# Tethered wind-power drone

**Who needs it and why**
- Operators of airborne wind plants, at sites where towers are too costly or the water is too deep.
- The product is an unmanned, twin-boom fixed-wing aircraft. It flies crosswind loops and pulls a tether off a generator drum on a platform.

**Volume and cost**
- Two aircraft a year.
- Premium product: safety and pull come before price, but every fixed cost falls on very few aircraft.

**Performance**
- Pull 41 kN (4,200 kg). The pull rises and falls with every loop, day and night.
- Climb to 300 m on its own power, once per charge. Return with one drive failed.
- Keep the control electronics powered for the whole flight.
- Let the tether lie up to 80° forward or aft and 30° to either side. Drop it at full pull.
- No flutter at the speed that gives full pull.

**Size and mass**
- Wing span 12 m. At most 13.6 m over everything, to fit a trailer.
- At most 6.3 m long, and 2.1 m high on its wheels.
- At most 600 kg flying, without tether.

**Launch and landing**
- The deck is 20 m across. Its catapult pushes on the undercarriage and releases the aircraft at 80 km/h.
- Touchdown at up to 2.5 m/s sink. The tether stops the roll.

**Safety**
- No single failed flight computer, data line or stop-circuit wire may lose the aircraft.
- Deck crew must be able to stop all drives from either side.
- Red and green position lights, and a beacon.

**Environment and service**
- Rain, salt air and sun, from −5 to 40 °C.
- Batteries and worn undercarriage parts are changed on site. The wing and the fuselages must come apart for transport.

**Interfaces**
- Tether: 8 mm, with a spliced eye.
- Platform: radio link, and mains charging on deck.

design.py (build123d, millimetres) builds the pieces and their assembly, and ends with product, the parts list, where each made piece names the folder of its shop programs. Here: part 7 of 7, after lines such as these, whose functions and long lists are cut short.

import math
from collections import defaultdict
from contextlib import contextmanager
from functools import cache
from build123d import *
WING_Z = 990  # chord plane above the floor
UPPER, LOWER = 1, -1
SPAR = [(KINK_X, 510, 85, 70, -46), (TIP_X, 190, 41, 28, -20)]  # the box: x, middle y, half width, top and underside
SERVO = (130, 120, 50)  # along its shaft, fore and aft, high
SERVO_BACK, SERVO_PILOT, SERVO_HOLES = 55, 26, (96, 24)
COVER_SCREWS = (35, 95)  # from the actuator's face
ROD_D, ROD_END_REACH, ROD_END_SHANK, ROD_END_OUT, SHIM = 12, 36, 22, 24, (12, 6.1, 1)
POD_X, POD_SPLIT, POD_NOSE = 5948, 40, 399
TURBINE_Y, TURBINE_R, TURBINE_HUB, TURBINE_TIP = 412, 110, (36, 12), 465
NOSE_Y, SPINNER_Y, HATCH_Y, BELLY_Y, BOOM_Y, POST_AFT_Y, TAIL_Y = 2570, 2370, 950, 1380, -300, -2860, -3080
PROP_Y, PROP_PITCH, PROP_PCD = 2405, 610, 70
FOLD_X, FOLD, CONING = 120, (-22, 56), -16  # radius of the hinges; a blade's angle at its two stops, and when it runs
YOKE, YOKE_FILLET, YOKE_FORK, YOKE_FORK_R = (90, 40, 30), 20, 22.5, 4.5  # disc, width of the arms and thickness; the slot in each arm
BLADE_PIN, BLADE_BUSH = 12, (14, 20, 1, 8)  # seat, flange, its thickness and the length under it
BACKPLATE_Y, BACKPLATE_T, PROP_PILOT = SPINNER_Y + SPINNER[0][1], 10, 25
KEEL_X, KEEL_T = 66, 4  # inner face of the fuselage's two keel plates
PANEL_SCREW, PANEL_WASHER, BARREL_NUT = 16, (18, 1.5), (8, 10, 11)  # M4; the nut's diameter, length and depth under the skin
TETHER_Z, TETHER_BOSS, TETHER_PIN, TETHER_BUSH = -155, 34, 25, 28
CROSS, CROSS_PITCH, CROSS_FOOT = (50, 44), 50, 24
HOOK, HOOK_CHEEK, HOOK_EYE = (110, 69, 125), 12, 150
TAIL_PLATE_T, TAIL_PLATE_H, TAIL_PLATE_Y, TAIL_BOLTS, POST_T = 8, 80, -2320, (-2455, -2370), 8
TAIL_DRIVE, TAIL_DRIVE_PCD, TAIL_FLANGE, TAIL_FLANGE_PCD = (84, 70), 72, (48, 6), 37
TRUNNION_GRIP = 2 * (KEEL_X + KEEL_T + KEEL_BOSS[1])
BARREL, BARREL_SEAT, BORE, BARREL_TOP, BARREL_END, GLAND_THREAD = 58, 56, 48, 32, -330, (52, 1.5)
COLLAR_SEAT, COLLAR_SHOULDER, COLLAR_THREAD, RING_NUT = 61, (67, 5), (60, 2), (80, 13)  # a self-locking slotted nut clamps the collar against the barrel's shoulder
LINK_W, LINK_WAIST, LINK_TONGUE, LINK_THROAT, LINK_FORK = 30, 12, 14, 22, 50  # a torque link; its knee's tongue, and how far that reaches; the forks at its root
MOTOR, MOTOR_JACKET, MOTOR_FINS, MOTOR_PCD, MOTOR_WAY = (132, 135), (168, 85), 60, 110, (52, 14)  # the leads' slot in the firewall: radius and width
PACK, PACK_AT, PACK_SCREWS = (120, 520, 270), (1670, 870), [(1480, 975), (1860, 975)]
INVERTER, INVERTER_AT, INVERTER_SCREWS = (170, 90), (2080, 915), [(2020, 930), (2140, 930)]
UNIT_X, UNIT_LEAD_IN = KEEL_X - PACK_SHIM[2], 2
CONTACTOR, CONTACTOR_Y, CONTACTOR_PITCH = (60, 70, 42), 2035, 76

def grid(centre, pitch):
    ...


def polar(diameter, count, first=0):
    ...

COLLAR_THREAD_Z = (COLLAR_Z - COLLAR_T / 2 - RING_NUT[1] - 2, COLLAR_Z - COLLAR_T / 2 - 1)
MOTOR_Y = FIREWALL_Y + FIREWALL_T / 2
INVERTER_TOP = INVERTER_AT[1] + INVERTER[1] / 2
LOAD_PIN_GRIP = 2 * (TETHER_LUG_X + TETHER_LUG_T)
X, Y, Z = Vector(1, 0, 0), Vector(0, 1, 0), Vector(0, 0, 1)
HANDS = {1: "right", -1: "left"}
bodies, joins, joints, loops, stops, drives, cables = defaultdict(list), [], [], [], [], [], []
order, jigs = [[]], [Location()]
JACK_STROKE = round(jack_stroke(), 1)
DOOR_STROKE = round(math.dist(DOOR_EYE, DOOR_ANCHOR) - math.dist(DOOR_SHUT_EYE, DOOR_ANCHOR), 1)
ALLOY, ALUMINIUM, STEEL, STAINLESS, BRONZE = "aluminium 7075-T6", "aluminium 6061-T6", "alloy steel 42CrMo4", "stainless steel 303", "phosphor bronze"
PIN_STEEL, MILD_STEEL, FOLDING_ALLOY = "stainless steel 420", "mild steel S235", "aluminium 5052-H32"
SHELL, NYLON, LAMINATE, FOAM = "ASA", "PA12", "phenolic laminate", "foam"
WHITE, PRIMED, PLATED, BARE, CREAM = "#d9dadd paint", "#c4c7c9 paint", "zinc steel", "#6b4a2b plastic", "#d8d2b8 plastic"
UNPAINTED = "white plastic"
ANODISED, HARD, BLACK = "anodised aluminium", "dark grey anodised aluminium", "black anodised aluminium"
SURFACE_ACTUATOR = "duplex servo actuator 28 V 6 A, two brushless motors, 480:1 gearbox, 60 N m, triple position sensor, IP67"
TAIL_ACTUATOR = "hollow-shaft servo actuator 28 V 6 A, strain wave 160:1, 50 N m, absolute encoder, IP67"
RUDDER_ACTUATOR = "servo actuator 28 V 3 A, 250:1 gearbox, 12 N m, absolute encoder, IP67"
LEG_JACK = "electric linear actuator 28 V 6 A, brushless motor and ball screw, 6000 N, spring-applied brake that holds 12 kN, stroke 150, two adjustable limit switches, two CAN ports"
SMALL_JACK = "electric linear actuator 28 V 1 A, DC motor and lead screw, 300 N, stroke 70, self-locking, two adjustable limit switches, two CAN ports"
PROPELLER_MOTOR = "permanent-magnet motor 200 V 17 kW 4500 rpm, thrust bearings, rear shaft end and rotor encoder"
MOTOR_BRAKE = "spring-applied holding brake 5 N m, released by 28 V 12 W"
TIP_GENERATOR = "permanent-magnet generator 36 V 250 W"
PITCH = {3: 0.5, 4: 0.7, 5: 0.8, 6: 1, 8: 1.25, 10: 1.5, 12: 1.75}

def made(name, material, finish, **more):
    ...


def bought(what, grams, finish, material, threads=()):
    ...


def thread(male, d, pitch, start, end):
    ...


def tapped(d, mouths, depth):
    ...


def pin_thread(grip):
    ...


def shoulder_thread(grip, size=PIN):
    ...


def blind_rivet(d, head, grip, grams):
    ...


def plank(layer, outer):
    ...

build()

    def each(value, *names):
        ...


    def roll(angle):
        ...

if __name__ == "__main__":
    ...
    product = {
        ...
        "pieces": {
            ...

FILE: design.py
            **made("Hinge rib 1", ALLOY, ANODISED),
            **made("Hinge rib 2", ALLOY, ANODISED),
            **made("Hinge rib 3", ALLOY, ANODISED),
            **made("Hinge rib 4", ALLOY, ANODISED),
            **made("Hinge rib 5", ALLOY, ANODISED),
            **made("Drive rib 1", ALLOY, ANODISED),
            **made("Drive rib 2", ALLOY, ANODISED),
            **made("Drive rib 3", ALLOY, ANODISED),
            **made("Centre upper skin", SHELL, WHITE),
            **made("Right middle upper skin", SHELL, WHITE),
            **made("Left middle upper skin", SHELL, WHITE),
            **made("Right outer upper skin", SHELL, WHITE),
            **made("Left outer upper skin", SHELL, WHITE),
            **made("Centre lower skin", SHELL, WHITE),
            **made("Right middle lower skin", SHELL, WHITE),
            **made("Left middle lower skin", SHELL, WHITE),
            **made("Right outer lower skin", SHELL, WHITE),
            **made("Left outer lower skin", SHELL, WHITE),
            **made("Root splice strip", SHELL, UNPAINTED),
            **made("Right upper splice strip", SHELL, UNPAINTED),
            **made("Left upper splice strip", SHELL, UNPAINTED),
            **made("Right lower splice strip", SHELL, UNPAINTED),
            **made("Left lower splice strip", SHELL, UNPAINTED),
            **made("Right inner upper core", FOAM, CREAM),
            **made("Left inner upper core", FOAM, CREAM),
            **made("Right middle upper core", FOAM, CREAM),
            **made("Left middle upper core", FOAM, CREAM),
            **made("Right outer upper core", FOAM, CREAM),
            **made("Left outer upper core", FOAM, CREAM),
            **made("Centre lower core", FOAM, CREAM),
            **made("Right middle lower core", FOAM, CREAM),
            **made("Left middle lower core", FOAM, CREAM),
            **made("Right outer lower core", FOAM, CREAM),
            **made("Left outer lower core", FOAM, CREAM),
            **made("Right flap cover", NYLON, WHITE),
            **made("Left flap cover", NYLON, WHITE),
            **made("Right flaperon cover", NYLON, WHITE),
            **made("Left flaperon cover", NYLON, WHITE),
            **made("Right aileron cover", NYLON, WHITE),
            **made("Left aileron cover", NYLON, WHITE),
            **made("Antenna pad", NYLON, WHITE),
            **made("Right pod", NYLON, WHITE),
            **made("Left pod", NYLON, WHITE),
            **made("Right pod tail", NYLON, WHITE),
            **made("Left pod tail", NYLON, WHITE),
            **made("Turbine nut", ALUMINIUM, WHITE),
            **made("Tether hanger", ALLOY, ANODISED),
            **made("Tether bracket", ALLOY, ANODISED),
            **made("Load pin keeper", ALLOY, ANODISED),
            **made("Gimbal cross", ALLOY, ANODISED),
            **made("Gimbal pin", STEEL, PLATED, threads=pin_thread(HOOK[1])),
            **made("Centre slat", SHELL, WHITE),
            **made("Right middle slat", SHELL, WHITE),
            **made("Left middle slat", SHELL, WHITE),
            **made("Right outer slat", SHELL, WHITE),
            **made("Left outer slat", SHELL, WHITE),
            **made("Centre slat back", SHELL, WHITE),
            **made("Middle slat back", SHELL, WHITE),
            **made("Outer slat back", SHELL, WHITE),
            **made("Slat end root", SHELL, WHITE),
            **made("Slat end break", SHELL, WHITE),
            **made("Slat end tip", SHELL, WHITE),
            **made("Slat bracket 1", ALLOY, ANODISED),
            **made("Slat bracket 2", ALLOY, ANODISED),
            **made("Slat bracket 3", ALLOY, ANODISED),
            **made("Slat bracket 4", ALLOY, ANODISED),
            **made("Slat bracket 5", ALLOY, ANODISED),
            **made("Slat bracket 6", ALLOY, ANODISED),
            **made("Slat bracket 7", ALLOY, ANODISED),
            **made("Slat bracket 8", ALLOY, ANODISED),
            **made("Slat bracket 9", ALLOY, ANODISED),
            **made("Slat bracket 10", ALLOY, ANODISED),
            **made("Flap upper shell", SHELL, WHITE),
            **made("Right flaperon upper shell", SHELL, WHITE),
            **made("Left flaperon upper shell", SHELL, WHITE),
            **made("Right aileron upper shell", SHELL, WHITE),
            **made("Left aileron upper shell", SHELL, WHITE),
            **made("Flap lower shell", SHELL, WHITE),
            **made("Right flaperon lower shell", SHELL, WHITE),
            **made("Left flaperon lower shell", SHELL, WHITE),
            **made("Right aileron lower shell", SHELL, WHITE),
            **made("Left aileron lower shell", SHELL, WHITE),
            **made("Flap end rib", ALLOY, ANODISED),
            **made("Flap horn rib", ALLOY, ANODISED),
            **made("Flaperon inner rib", ALLOY, ANODISED),
            **made("Flaperon horn rib", ALLOY, ANODISED),
            **made("Flaperon outer rib", ALLOY, ANODISED),
            **made("Aileron inner rib", ALLOY, ANODISED),
            **made("Aileron horn rib", ALLOY, ANODISED),
            **made("Aileron outer rib", ALLOY, ANODISED),
            **made("Flap web", ALLOY, ANODISED),
            **made("Flaperon web", ALLOY, ANODISED),
            **made("Aileron web", ALLOY, ANODISED),
            **made("Crank", ALLOY, ANODISED),
            **made("Pushrod", ALLOY, ANODISED),
            **made("Hinge spacer", ALLOY, BLACK),
            **made("Keel", ALLOY, ANODISED),
            **made("Keel boss", ALLOY, ANODISED),
            **made("Deck", FOLDING_ALLOY, ANODISED),
            **made("Longeron", ALUMINIUM, ANODISED),
            **made("Firewall cleat", ALUMINIUM, ANODISED),
            **made("Firewall", ALLOY, ANODISED),
            **made("Nose bulkhead", LAMINATE, BARE),
            **made("Well bulkhead", LAMINATE, BARE),
            **made("Arch bulkhead", LAMINATE, BARE),
            **made("Middle bulkhead", LAMINATE, BARE),
            **made("Right former", LAMINATE, BARE),
            **made("Left former", LAMINATE, BARE),
            **made("Boom bulkhead", LAMINATE, BARE),
            **made("Joint bulkhead", LAMINATE, BARE),
            **made("Keel end bulkhead", LAMINATE, BARE),
            **made("Boom 1 bulkhead", LAMINATE, BARE),
            **made("Boom 2 bulkhead", LAMINATE, BARE),
            **made("Tail bulkhead", LAMINATE, BARE),
            **made("Fin bulkhead", LAMINATE, BARE),
            **made("Boom tube", ALLOY, ANODISED),
            **made("Boom pin", STEEL, PLATED, threads=pin_thread(2 * (KEEL_X + KEEL_T))),
            **made("Tail sleeve", ALLOY, ANODISED),
            **made("Nose hatch", SHELL, WHITE),
            **made("Nose belly", SHELL, WHITE),
            **made("Air inlet", NYLON, WHITE),
            **made("Air outlet", NYLON, WHITE),
            **made("Probe saddle", NYLON, UNPAINTED),
            **made("Probe blank", ALUMINIUM, WHITE),
            **made("Right side shell", SHELL, WHITE),
            **made("Left side shell", SHELL, WHITE),
            **made("Right boom shell", SHELL, WHITE),
            **made("Left boom shell", SHELL, WHITE),
            **made("Right outer boom shell", SHELL, WHITE),
            **made("Left outer boom shell", SHELL, WHITE),
            **made("Right tail shell", SHELL, WHITE),
            **made("Left tail shell", SHELL, WHITE),
            **made("Right slat root", NYLON, WHITE),
            **made("Left slat root", NYLON, WHITE),
            **made("Right flap root", NYLON, WHITE),
            **made("Left flap root", NYLON, WHITE),
            **made("Backplate", ALUMINIUM, ANODISED),
            **made("Propeller yoke", ALLOY, ANODISED),
            **made("Spinner", NYLON, WHITE),
            **made("Computer case", ALUMINIUM, BLACK),
            **made("Computer lid", ALUMINIUM, BLACK),
            **made("Computer gasket", FOAM, "black rubber"),
            **made("Power case", ALUMINIUM, BLACK),
            **made("Power lid", ALUMINIUM, BLACK),
            **made("Power gasket", FOAM, "black rubber"),
            **made("Power board", "FR4", "green"),
            **made("Computer board", "FR4", "green"),
            **made("Tail plate", ALLOY, ANODISED),
            **made("Bearing cap", ALUMINIUM, ANODISED),
            **made("Fin post", ALLOY, ANODISED),
            **made("Tail cone", NYLON, WHITE),
            **made("Tail hatch", NYLON, WHITE),
            **made("Fin cap", NYLON, WHITE),
            **made("Left tail root", NYLON, WHITE),
            **made("Right tail root", NYLON, WHITE),
            **made("Left tail root end", NYLON, WHITE),
            **made("Right tail root end", NYLON, WHITE),
            **made("Right shaft cap", NYLON, WHITE),
            **made("Left shaft cap", NYLON, WHITE),
            **made("Tailplane upper shell", SHELL, WHITE),
            **made("Tailplane lower shell", SHELL, WHITE),
            **made("Tailplane spar", ALLOY, ANODISED),
            **made("Tailplane rib", LAMINATE, BARE),
            **made("Tailplane end", LAMINATE, WHITE),
            **made("Tailplane former", FOAM, CREAM),
            **made("Balance bar", MILD_STEEL, PRIMED),
            **made("Tailplane socket", ALLOY, ANODISED),
            **made("Tailplane shaft", STEEL, PLATED),
            **made("Rudder shell", SHELL, WHITE),
            **made("Rudder spar", ALLOY, ANODISED),
            **made("Rudder rib", LAMINATE, WHITE),
            **made("Rudder socket", ALLOY, ANODISED),
            **made("Rudder pivot", STAINLESS, "stainless steel"),
            **made("Barrel", STEEL, WHITE, threads=[thread(False, *GLAND_THREAD, (0, 0, BARREL_END), (0, 0, BARREL_END + 15)), thread(True, *COLLAR_THREAD, *((0, 0, z) for z in COLLAR_THREAD_Z))]),
            **made("Gland", BRONZE, "bronze", threads=[thread(True, *GLAND_THREAD, (0, 0, BARREL_END + 3), (0, 0, BARREL_END + 13))]),
            **made("Barrel plug", ALLOY, ANODISED),
            **made("Slider", ALLOY, HARD),
            **made("Collar", ALLOY, HARD),
            **made("Crown", ALLOY, HARD),
            **made("Fork plate", ALLOY, ANODISED),
            **made("Torque link", ALLOY, HARD),
            **made("Forked torque link", ALLOY, HARD),
            **made("Lower brace", ALLOY, HARD),
            **made("Upper brace", ALLOY, HARD),
            **made("Brace hub", STEEL, PLATED),
            **made("Brace stop", STAINLESS, "stainless steel"),
            **made("Trunnion head", ALLOY, ANODISED),
            **made("Jack spacer", ALUMINIUM, ANODISED),
            **made("Wheel rim", ALUMINIUM, ANODISED),
            **made("Rim flange", ALUMINIUM, ANODISED),
            **made("Door", LAMINATE, WHITE),
            **made("Door horn", ALUMINIUM, HARD),
            **made("Inner axle spacer", ALLOY, ANODISED),
            **made("Outer axle spacer", ALLOY, ANODISED),
            **made("Trunnion", STEEL, PLATED, threads=pin_thread(TRUNNION_GRIP)),
            **made("Cross shaft", PIN_STEEL, "stainless steel"),
            **made("Jack shaft", PIN_STEEL, "stainless steel"),
            **made("Link pin", PIN_STEEL, "stainless steel"),
            "Surface actuator": bought(SURFACE_ACTUATOR, 1830, "black paint", "aluminium", tapped(5, [(0, *p) for p in grid((0, 0), SERVO_HOLES)], -X * 12)
            + [t for side in (UPPER, LOWER) for t in tapped(4, [(-x, 0, side * SERVO[2] / 2) for x in COVER_SCREWS], Z * -side * 14)]),
            "Surface actuator output": bought(SURFACE_ACTUATOR, 110, "steel", "steel"),
            "Tailplane actuator": bought(TAIL_ACTUATOR, 1300, "black paint", "aluminium", tapped(5, [(*p, 0) for p in polar(TAIL_DRIVE_PCD, 4, 45)], -Z * 12)),
            "Tailplane actuator output": bought(TAIL_ACTUATOR, 500, "steel", "steel", tapped(5, [(*p, TAIL_PLATE_T + 1) for p in polar(TAIL_FLANGE_PCD, 4, 45)], -Z * 13)),
            "Rudder actuator": bought(RUDDER_ACTUATOR, 650, "black paint", "aluminium"),
            "Rudder actuator output": bought(RUDDER_ACTUATOR, 150, "steel", "steel"),
            "Leg jack": bought(LEG_JACK, 1700, "black paint", "aluminium"),
            "Leg jack rod": bought(LEG_JACK, 280, "chrome", "steel"),
            "Door jack": bought(SMALL_JACK, 190, "black paint", "aluminium"),
            "Door jack rod": bought(SMALL_JACK, 70, "chrome", "steel"),
            "Motor": bought(PROPELLER_MOTOR, 5600, "black paint", "aluminium", tapped(8, [(*p, 0) for p in polar(MOTOR_PCD, 4, 45)], Z * 16)),
            "Motor rotor": bought(PROPELLER_MOTOR, 2900, "steel", "steel", tapped(8, [(*p, BACKPLATE_Y - MOTOR_Y) for p in polar(PROP_PCD, 6)], -Z * 16)),
            "Motor brake": bought(MOTOR_BRAKE, 720, "zinc steel", "steel"),
            "Motor brake disc": bought(MOTOR_BRAKE, 130, "steel", "steel"),
            "Propeller blade": bought("carbon blade for a folding propeller 38 x 24 in, aluminium root 20 wide, in matched pairs", 220, "#c9cbcf paint", "carbon fibre"),
            "Generator": bought(TIP_GENERATOR, 140, "aluminium", "aluminium"),
            "Generator shaft": bought(TIP_GENERATOR, 28, "steel", "steel", [thread(True, 6, 1, (0, 0, TURBINE_Y + TURBINE_HUB[1] / 2 - POD_NOSE + 12), (0, 0, TURBINE_Y - POD_NOSE))]),
            "Turbine rotor": bought("carbon turbine rotor 220 mm, two blades", 28, "dark grey plastic", "carbon fibre"),
            "Battery pack": bought("lithium-ion pack 200 V 4.5 kWh 120 A, fire-resistant case with protection, balancing and thermistors", 30000, "#2f5f9e paint", "aluminium", [t for hand in HANDS for t in tapped(8, [(hand * UNIT_X, *p) for p in PACK_SCREWS], X * -hand * 20)]),
            "Inverter": bought("motor inverter 200 V 150 A with two CAN ports and a 28 V 1 A brake output", 2600, "aluminium", "aluminium", tapped(4, [(*p, INVERTER_TOP) for p in grid((0, CONTACTOR_Y), (CONTACTOR_PITCH, 0))], -Z * 10)
            + [t for hand in HANDS for t in tapped(5, [(hand * UNIT_X, *p) for p in INVERTER_SCREWS], X * -hand * 12)]),
            "Contactor": bought("contactor 200 A with 150 A fuse and precharge, coil 28 V", 480, "#e0731d plastic", "PA6"),
            "Backup battery": bought("lithium iron phosphate battery 26 V 12 Ah 60 A with protection, thermistor and remote main switch, IP67", 2900, "#2f5f9e paint", "aluminium"),
            "Charger": bought("three-phase rectifier and charge regulator 28 V 300 W, IP67", 400, "aluminium", "aluminium"),
            "Converter": bought("isolated charging converter 200 V to 28 V 600 W, fused input, IP67", 700, "aluminium", "aluminium"),
            "Radio": bought("data-link radio 2.4 GHz with tracking receiver, 28 V 15 W", 600, "grey paint", "aluminium"),
            "Gyro": bought("ring-laser gyro unit with three accelerometers, 28 V 8 W", 750, "#b9a15c paint", "aluminium"),
            "Arming switch": bought("sealed two-pole arming and stop switch 28 V 5 A", 45, "#c0281e plastic", "PA6"),
            "Master switch": bought("sealed key switch 28 V 2 A", 45, "black plastic", "PA6"),
            "Charging socket": bought("sealed touch-proof charging socket 250 V 20 A with cap", 60, "black plastic", "PA6"),
            "Air data probe": bought("heated five-hole air data probe with sensor, 28 V 20 W", 220, "stainless steel", "steel"),
            "Patch antenna": bought("active dual-band GNSS patch antenna 50 x 50", 45, "grey plastic", "ceramic"),
            "Red light": bought("LED position light, red, 28 V 6 W", 110, "#e8141e plastic", "PC"),
            "Green light": bought("LED position light, green, 28 V 6 W", 110, "#129a1e plastic", "PC"),
            "Beacon": bought("LED beacon, blue, 28 V 8 W", 60, "#24389c plastic", "PC"),
            "Radio aerial": bought("blade aerial 2.4 GHz", 35, "grey plastic", "PC"),
            "Load pin": bought("two-axis load pin 25 mm, 60 kN, two CAN ports", 420, "stainless steel", "steel", pin_thread(LOAD_PIN_GRIP)),
            "Tether release": bought("electric release hook 60 kN, 28 V, two CAN ports", 3200, "dark grey paint", "aluminium"),
            "Tyre": bought("foam-filled tyre 200 x 50, 150 kg standing, 9 kN peak", 700, "black rubber", "rubber"),
            "Filling valve": bought("strut filling valve M8", 12, "brass", "brass", [thread(True, 8, 1.25, (0, 0, 0), (0, 0, -8))]),
            "Door hinge": bought("butt hinge 60 x 60", 12, "aluminium", "aluminium"),
            "Door hinge leaf": bought("butt hinge 60 x 60", 9, "aluminium", "aluminium"),
            "Hinge bearing": bought("spherical plain bearing GE8 C", 5, "blackened steel", "steel"),
            "Hinge bearing ball": bought("spherical plain bearing GE8 C", 3, "steel", "steel"),
            "Tail bearing": bought("self-aligning ball bearing 1205", 95, "steel", "steel"),
            "Tail bearing inner ring": bought("self-aligning ball bearing 1205", 45, "steel", "steel"),
            "Wheel bearing": bought("double-row ball bearing 3201-2RS", 42, "steel", "steel"),
            "Wheel bearing inner ring": bought("double-row ball bearing 3201-2RS", 16, "steel", "steel"),
            "Rod end": bought("rod end SA6 T/K", 14, "zinc steel", "steel", [thread(True, 6, 1, (ROD_END_REACH, 0, 0), (ROD_END_REACH - ROD_END_SHANK, 0, 0))]),
            "Rod end ball": bought("rod end SA6 T/K", 5, "steel", "steel"),
            "Trunnion bush": bought("flanged bronze bush 20 x 23 x 11.5", 14, "bronze", "bronze"),
            "Gimbal bush": bought("lined bronze bush 25 x 28 x 20", 20, "bronze", "bronze"),
            "Hub bush": bought("lined bronze bush 12 x 14 x 15", 5, "bronze", "bronze"),
            "Shim": bought("shim DIN 988 6 x 12 x 1", 0.66, "steel", "steel"),
            "Root shim": bought("shim 13 x 24 x 0.5", 1.3, "stainless steel", "steel"),
            "Pack shim": bought("shim DIN 988 8 x 14 x 1", 0.8, "steel", "steel"),
            "Inverter shim": bought("shim DIN 988 5 x 10 x 1", 0.46, "steel", "steel"),
            "Trunnion shim": bought("shim DIN 988 20 x 28 x 0.5", 1.2, "steel", "steel"),
            "Thrust washer": bought("PTFE-lined bronze thrust washer 26 x 44 x 1.5", 11, "bronze", "bronze"),
            "Thrust race": bought("hardened stainless thrust washer AS 2542, 25 x 42 x 1", 7, "stainless steel", "steel"),
            "Link bush": bought("lined flanged bronze bush 10 x 12 x 7", 3, "bronze", "bronze"),
            "Blade bush": bought("lined flanged bronze bush 12 x 14 x 9", 4.5, "bronze", "bronze"),
            "Collar key": bought("parallel key DIN 6885 A 5 x 5 x 25", 4.7, "steel", "steel"),
            "Ring nut": bought("self-locking slotted nut GUK M60 x 2", 200, "zinc steel", "steel", [thread(False, *COLLAR_THREAD, (0, 0, 0), (0, 0, RING_NUT[1]))]),
            "Shoulder screw 10x30": bought("shoulder screw ISO 7379 10 x 30, M8, 12.9", 34, "zinc steel", "steel", shoulder_thread(LINK_W)),
            "Shoulder screw 10x50": bought("shoulder screw ISO 7379 10 x 50, M8, 12.9", 46, "zinc steel", "steel", shoulder_thread(LINK_FORK)),
            "Shoulder screw 12x40": bought("shoulder screw ISO 7379 12 x 40, M10, 12.9", 61, "zinc steel", "steel", shoulder_thread(YOKE[1], BLADE_PIN)),
            "Upper centre plank 1": plank(0, False),
            "Lower centre plank 1": plank(0, False),
            "Centre plank 2": plank(1, False),
            "Centre plank 3": plank(2, False),
            "Upper centre plank 4": plank(3, False),
            "Lower centre plank 4": plank(3, False),
            "Outer plank 1": plank(0, True),
            "Upper outer plank 2": plank(1, True),
            "Lower outer plank 2": plank(1, True),
            "Outer plank 3": plank(2, True),
            "Flap tape": bought("structural acrylic foam tape 19 x 2.3, flap length", 14, "grey rubber", "rubber"),
            "Flaperon tape": bought("structural acrylic foam tape 19 x 2.3, flaperon length", 32, "grey rubber", "rubber"),
            "Aileron tape": bought("structural acrylic foam tape 19 x 2.3, aileron length", 36, "grey rubber", "rubber"),
            "Inner rib tape": bought("structural acrylic foam tape 4 x 1.1, inner rib length", 1.7, "grey rubber", "rubber"),
            "Outer rib tape": bought("structural acrylic foam tape 4 x 1.1, outer rib length", 1.8, "grey rubber", "rubber"),
            "Lower tip tape": bought("structural acrylic foam tape 4 x 1.1, lower tip length", 0.4, "grey rubber", "rubber"),
            "Upper tip tape": bought("structural acrylic foam tape 4 x 1.1, upper tip length", 0.7, "grey rubber", "rubber"),
            "Grommet": bought("cable grommet 15 x 12", 1, "black plastic", "PA6"),
            "Hatch seal": bought("self-adhesive EPDM sponge strip 2.5 x 2.5", 2, "black rubber", "foam"),

            "Panel screw": bought("button head screw M4 with captive sealing washer 18", 4, "stainless steel", "steel", [thread(True, 4, PITCH[4], (0, 0, 0), (0, 0, -PANEL_SCREW))]),
            "Barrel nut": bought("barrel nut M4 8 x 10", 3, "stainless steel", "steel", tapped(4, [X * BARREL_NUT[0] / 2], X * -BARREL_NUT[0])),
            "Rivet grip 6": bought("solid rivet 4 x 12", 0.5, "aluminium", "aluminium") | {"set": True},
            "Rivet grip 7": bought("solid rivet 4 x 13", 0.6, "aluminium", "aluminium") | {"set": True},
            "Rivet grip 10": bought("solid rivet 4 x 16", 0.7, "aluminium", "aluminium") | {"set": True},
            "Hinge rivet": bought("solid rivet 4 x 10", 0.45, "aluminium", "aluminium") | {"set": True},
            "Horn rivet": bought("solid rivet 4 x 15", 0.65, "aluminium", "aluminium") | {"set": True},
            "Flush rivet grip 4": blind_rivet(4, "countersunk", 4, 0.9),
            "Flush rivet grip 5": blind_rivet(4, "countersunk", 5, 1),
            "Blind rivet grip 5": blind_rivet(6, "round head", 5, 3.5),
            "Blind rivet grip 6": blind_rivet(6, "round head", 6, 3.7),
            "Barrel seal": {"bought": "ORING 44x2"},
            "Rod seal": {"bought": "ORING 40x2"},
            "Dowel": {"bought": "ISO2338 6x55"},
            "Clip 10": {"bought": "DIN6799 8"},
            "Clip 12": {"bought": "DIN6799 9"},
            "Clip 16": {"bought": "DIN6799 12"},
            "Washer M10": {"bought": "ISO7089 M10"},
            "Washer M16": {"bought": "ISO7089 M16"},
            "Insert M3": {"bought": "INSERT M3x6"},
            "Insert M4": {"bought": "INSERT M4x8"},
            "Set screw": {"bought": "ISO4026 M4x5"},
            "Thin nut M6": {"bought": "ISO4035 M6"},
            "Nut M6": {"bought": "ISO7040 M6"},
            "Nut M5": {"bought": "ISO7040 M5"},
            "Nut M4": {"bought": "ISO10511 M4"},
            "Nut M8": {"bought": "ISO7040 M8"},
            "Nut M10": {"bought": "ISO7040 M10"},
            "Nut M12": {"bought": "ISO7040 M12"},
            "Nut M16": {"bought": "ISO7040 M16"},
            "Button screw M3x12": {"bought": "ISO7380 M3x12"},
            "Button screw M4x10": {"bought": "ISO7380 M4x10"},
            "Button screw M4x12": {"bought": "ISO7380 M4x12"},
            "Button screw M4x16": {"bought": "ISO7380 M4x16"},
            "Button screw M4x25": {"bought": "ISO7380 M4x25"},
            "Button screw M4x30": {"bought": "ISO7380 M4x30"},
            "Countersunk screw M6x30": {"bought": "ISO10642 M6x30"},
            "Countersunk screw M4x16": {"bought": "ISO10642 M4x16"},
            "Screw M3x6": {"bought": "ISO4762 M3x6"},
            "Screw M4x8": {"bought": "ISO4762 M4x8"},
            "Screw M4x10": {"bought": "ISO4762 M4x10"},
            "Screw M4x16": {"bought": "ISO4762 M4x16"},
            "Screw M4x30": {"bought": "ISO4762 M4x30"},
            "Screw M4x40": {"bought": "ISO4762 M4x40"},
            "Screw M4x45": {"bought": "ISO4762 M4x45"},
            "Screw M5x10": {"bought": "ISO4762 M5x10"},
            "Screw M5x12": {"bought": "ISO4762 M5x12"},
            "Screw M5x16": {"bought": "ISO4762 M5x16"},
            "Screw M5x25": {"bought": "ISO4762 M5x25"},
            "Screw M6x16": {"bought": "ISO4762 M6x16"},
            "Screw M6x20": {"bought": "ISO4762 M6x20"},
            "Screw M6x25": {"bought": "ISO4762 M6x25"},
            "Screw M6x30": {"bought": "ISO4762 M6x30"},
            "Screw M8x20": {"bought": "ISO4762 M8x20"},
            "Screw M8x25": {"bought": "ISO4762 M8x25"},
            "Screw M8x30": {"bought": "ISO4762 M8x30"},
            "Screw M8x50": {"bought": "ISO4762 M8x50"},
            "Screw M8x60": {"bought": "ISO4762 M8x60"},
            "Screw M8x130": {"bought": "ISO4762 M8x130"},
            "Screw M12x30": {"bought": "ISO4762 M12x30"},
            "Screw M12x90": {"bought": "ISO4762 M12x90"},
        },
        "bodies": dict(bodies),
        "joins": joins,
        "joints": joints,
        "loops": loops,
        "stops": stops,
        "drives": drives,
        "tools": [{"on": "Tether release-1", "at": [0, SPAR[0][1], WING_Z + TETHER_Z - CROSS_PITCH - HOOK_EYE], "payload_kg": 4200}],
        # Each fuselage has its own supplies; the two 28 V buses are tied across the wing, through a 30 A fuse at each end.
        # 200 V, 120 A: battery pack, contactor with 150 A fuse, inverter; three phases and the rotor encoder run to the propeller motor.
        # After the climb the inverter stops the propeller, turns it level by the encoder and drops its brake output; the brake then holds it without current.
        # The pack is charged on the deck, through the socket in the belly and its own protection.
        # 28 V, 60 A at most: the backup battery feeds the power board through its own main switch, which the master key switch in the belly works.
        # The tip generator charges it in flight, through the charger; the 600 W converter does so from the pack, on the deck and in the climb.
        # The power board fuses each branch, on two rails:
        #   bus     4 A flight computers and radio; 2 A position light, beacon (left; the right board's socket is spare) and stop loop
        #   drives  7.5 A flap, flaperon, aileron and tailplane actuators and both leg jacks (drivers, sensors and limit switches are in the units);
        #           4 A rudder actuator, tether release (right) or load pin (left); 3 A door jack, inverter logic with the coils of contactor and brake
        # The drives' rail lies behind two branches side by side, each of two relays in series on a loop of its own through both arming and stop switches:
        # either switch stops every drive and both propellers, even with one relay welded, and one broken wire or relay stops none.
        # Each relay has a read-back contact, by which the computers refuse a launch with one welded.
        # CAN A (tie cable, ahead of the spar) and CAN B (link cable, behind it) run at 250 kbit/s. Every computer, actuator, jack and inverter,
        # the release and the load pin are on both, so that a short on one line loses nothing; the computers' ports bear 60 V, should 28 V chafe onto a line.
        # 5 V and 3.3 V are made on each flight computer, which feeds its own gyro and air data probe and reads each by RS-485; its two-band receiver feeds its antenna.
        "cables": cables,
        "order": order[0],
        "show": [
            {"move": each(720, "propeller") | each(CONING, "blade 1", "blade 2") | each(-720, "turbine") | each(20, "flap", "flaperon") | {"tailplane": -10}, "seconds": 1.2},
            {"move": each(1440, "propeller") | each(-1440, "turbine") | each(JACK_STROKE, "front jack", "rear jack"), "seconds": 1.5},
            {"move": each(FOLD[1], "blade 1", "blade 2") | each(-1800, "turbine") | each(DOOR_STROKE, "door jack") | {"tether pitch": -35, "tailplane": 0}, "seconds": 0.8},
            {"move": each(-2520, "turbine") | roll(-22) | each(22, "rudder") | {"tether roll": 25, "tailplane": -12}, "seconds": 1.2},
            {"move": each(-3240, "turbine") | roll(22) | each(-22, "rudder") | each(-8, "flap", "flaperon") | {"tether roll": -25, "tailplane": 10}, "seconds": 1.4},
        ],
        "spec": {"grams": 500000, "size": [2 * (POD_X + TURBINE_R), NOSE_Y - TAIL_Y, None], "volts": 28,
                 "loads": [{"in": "Barrel-1", "bar": 70}]},
    }
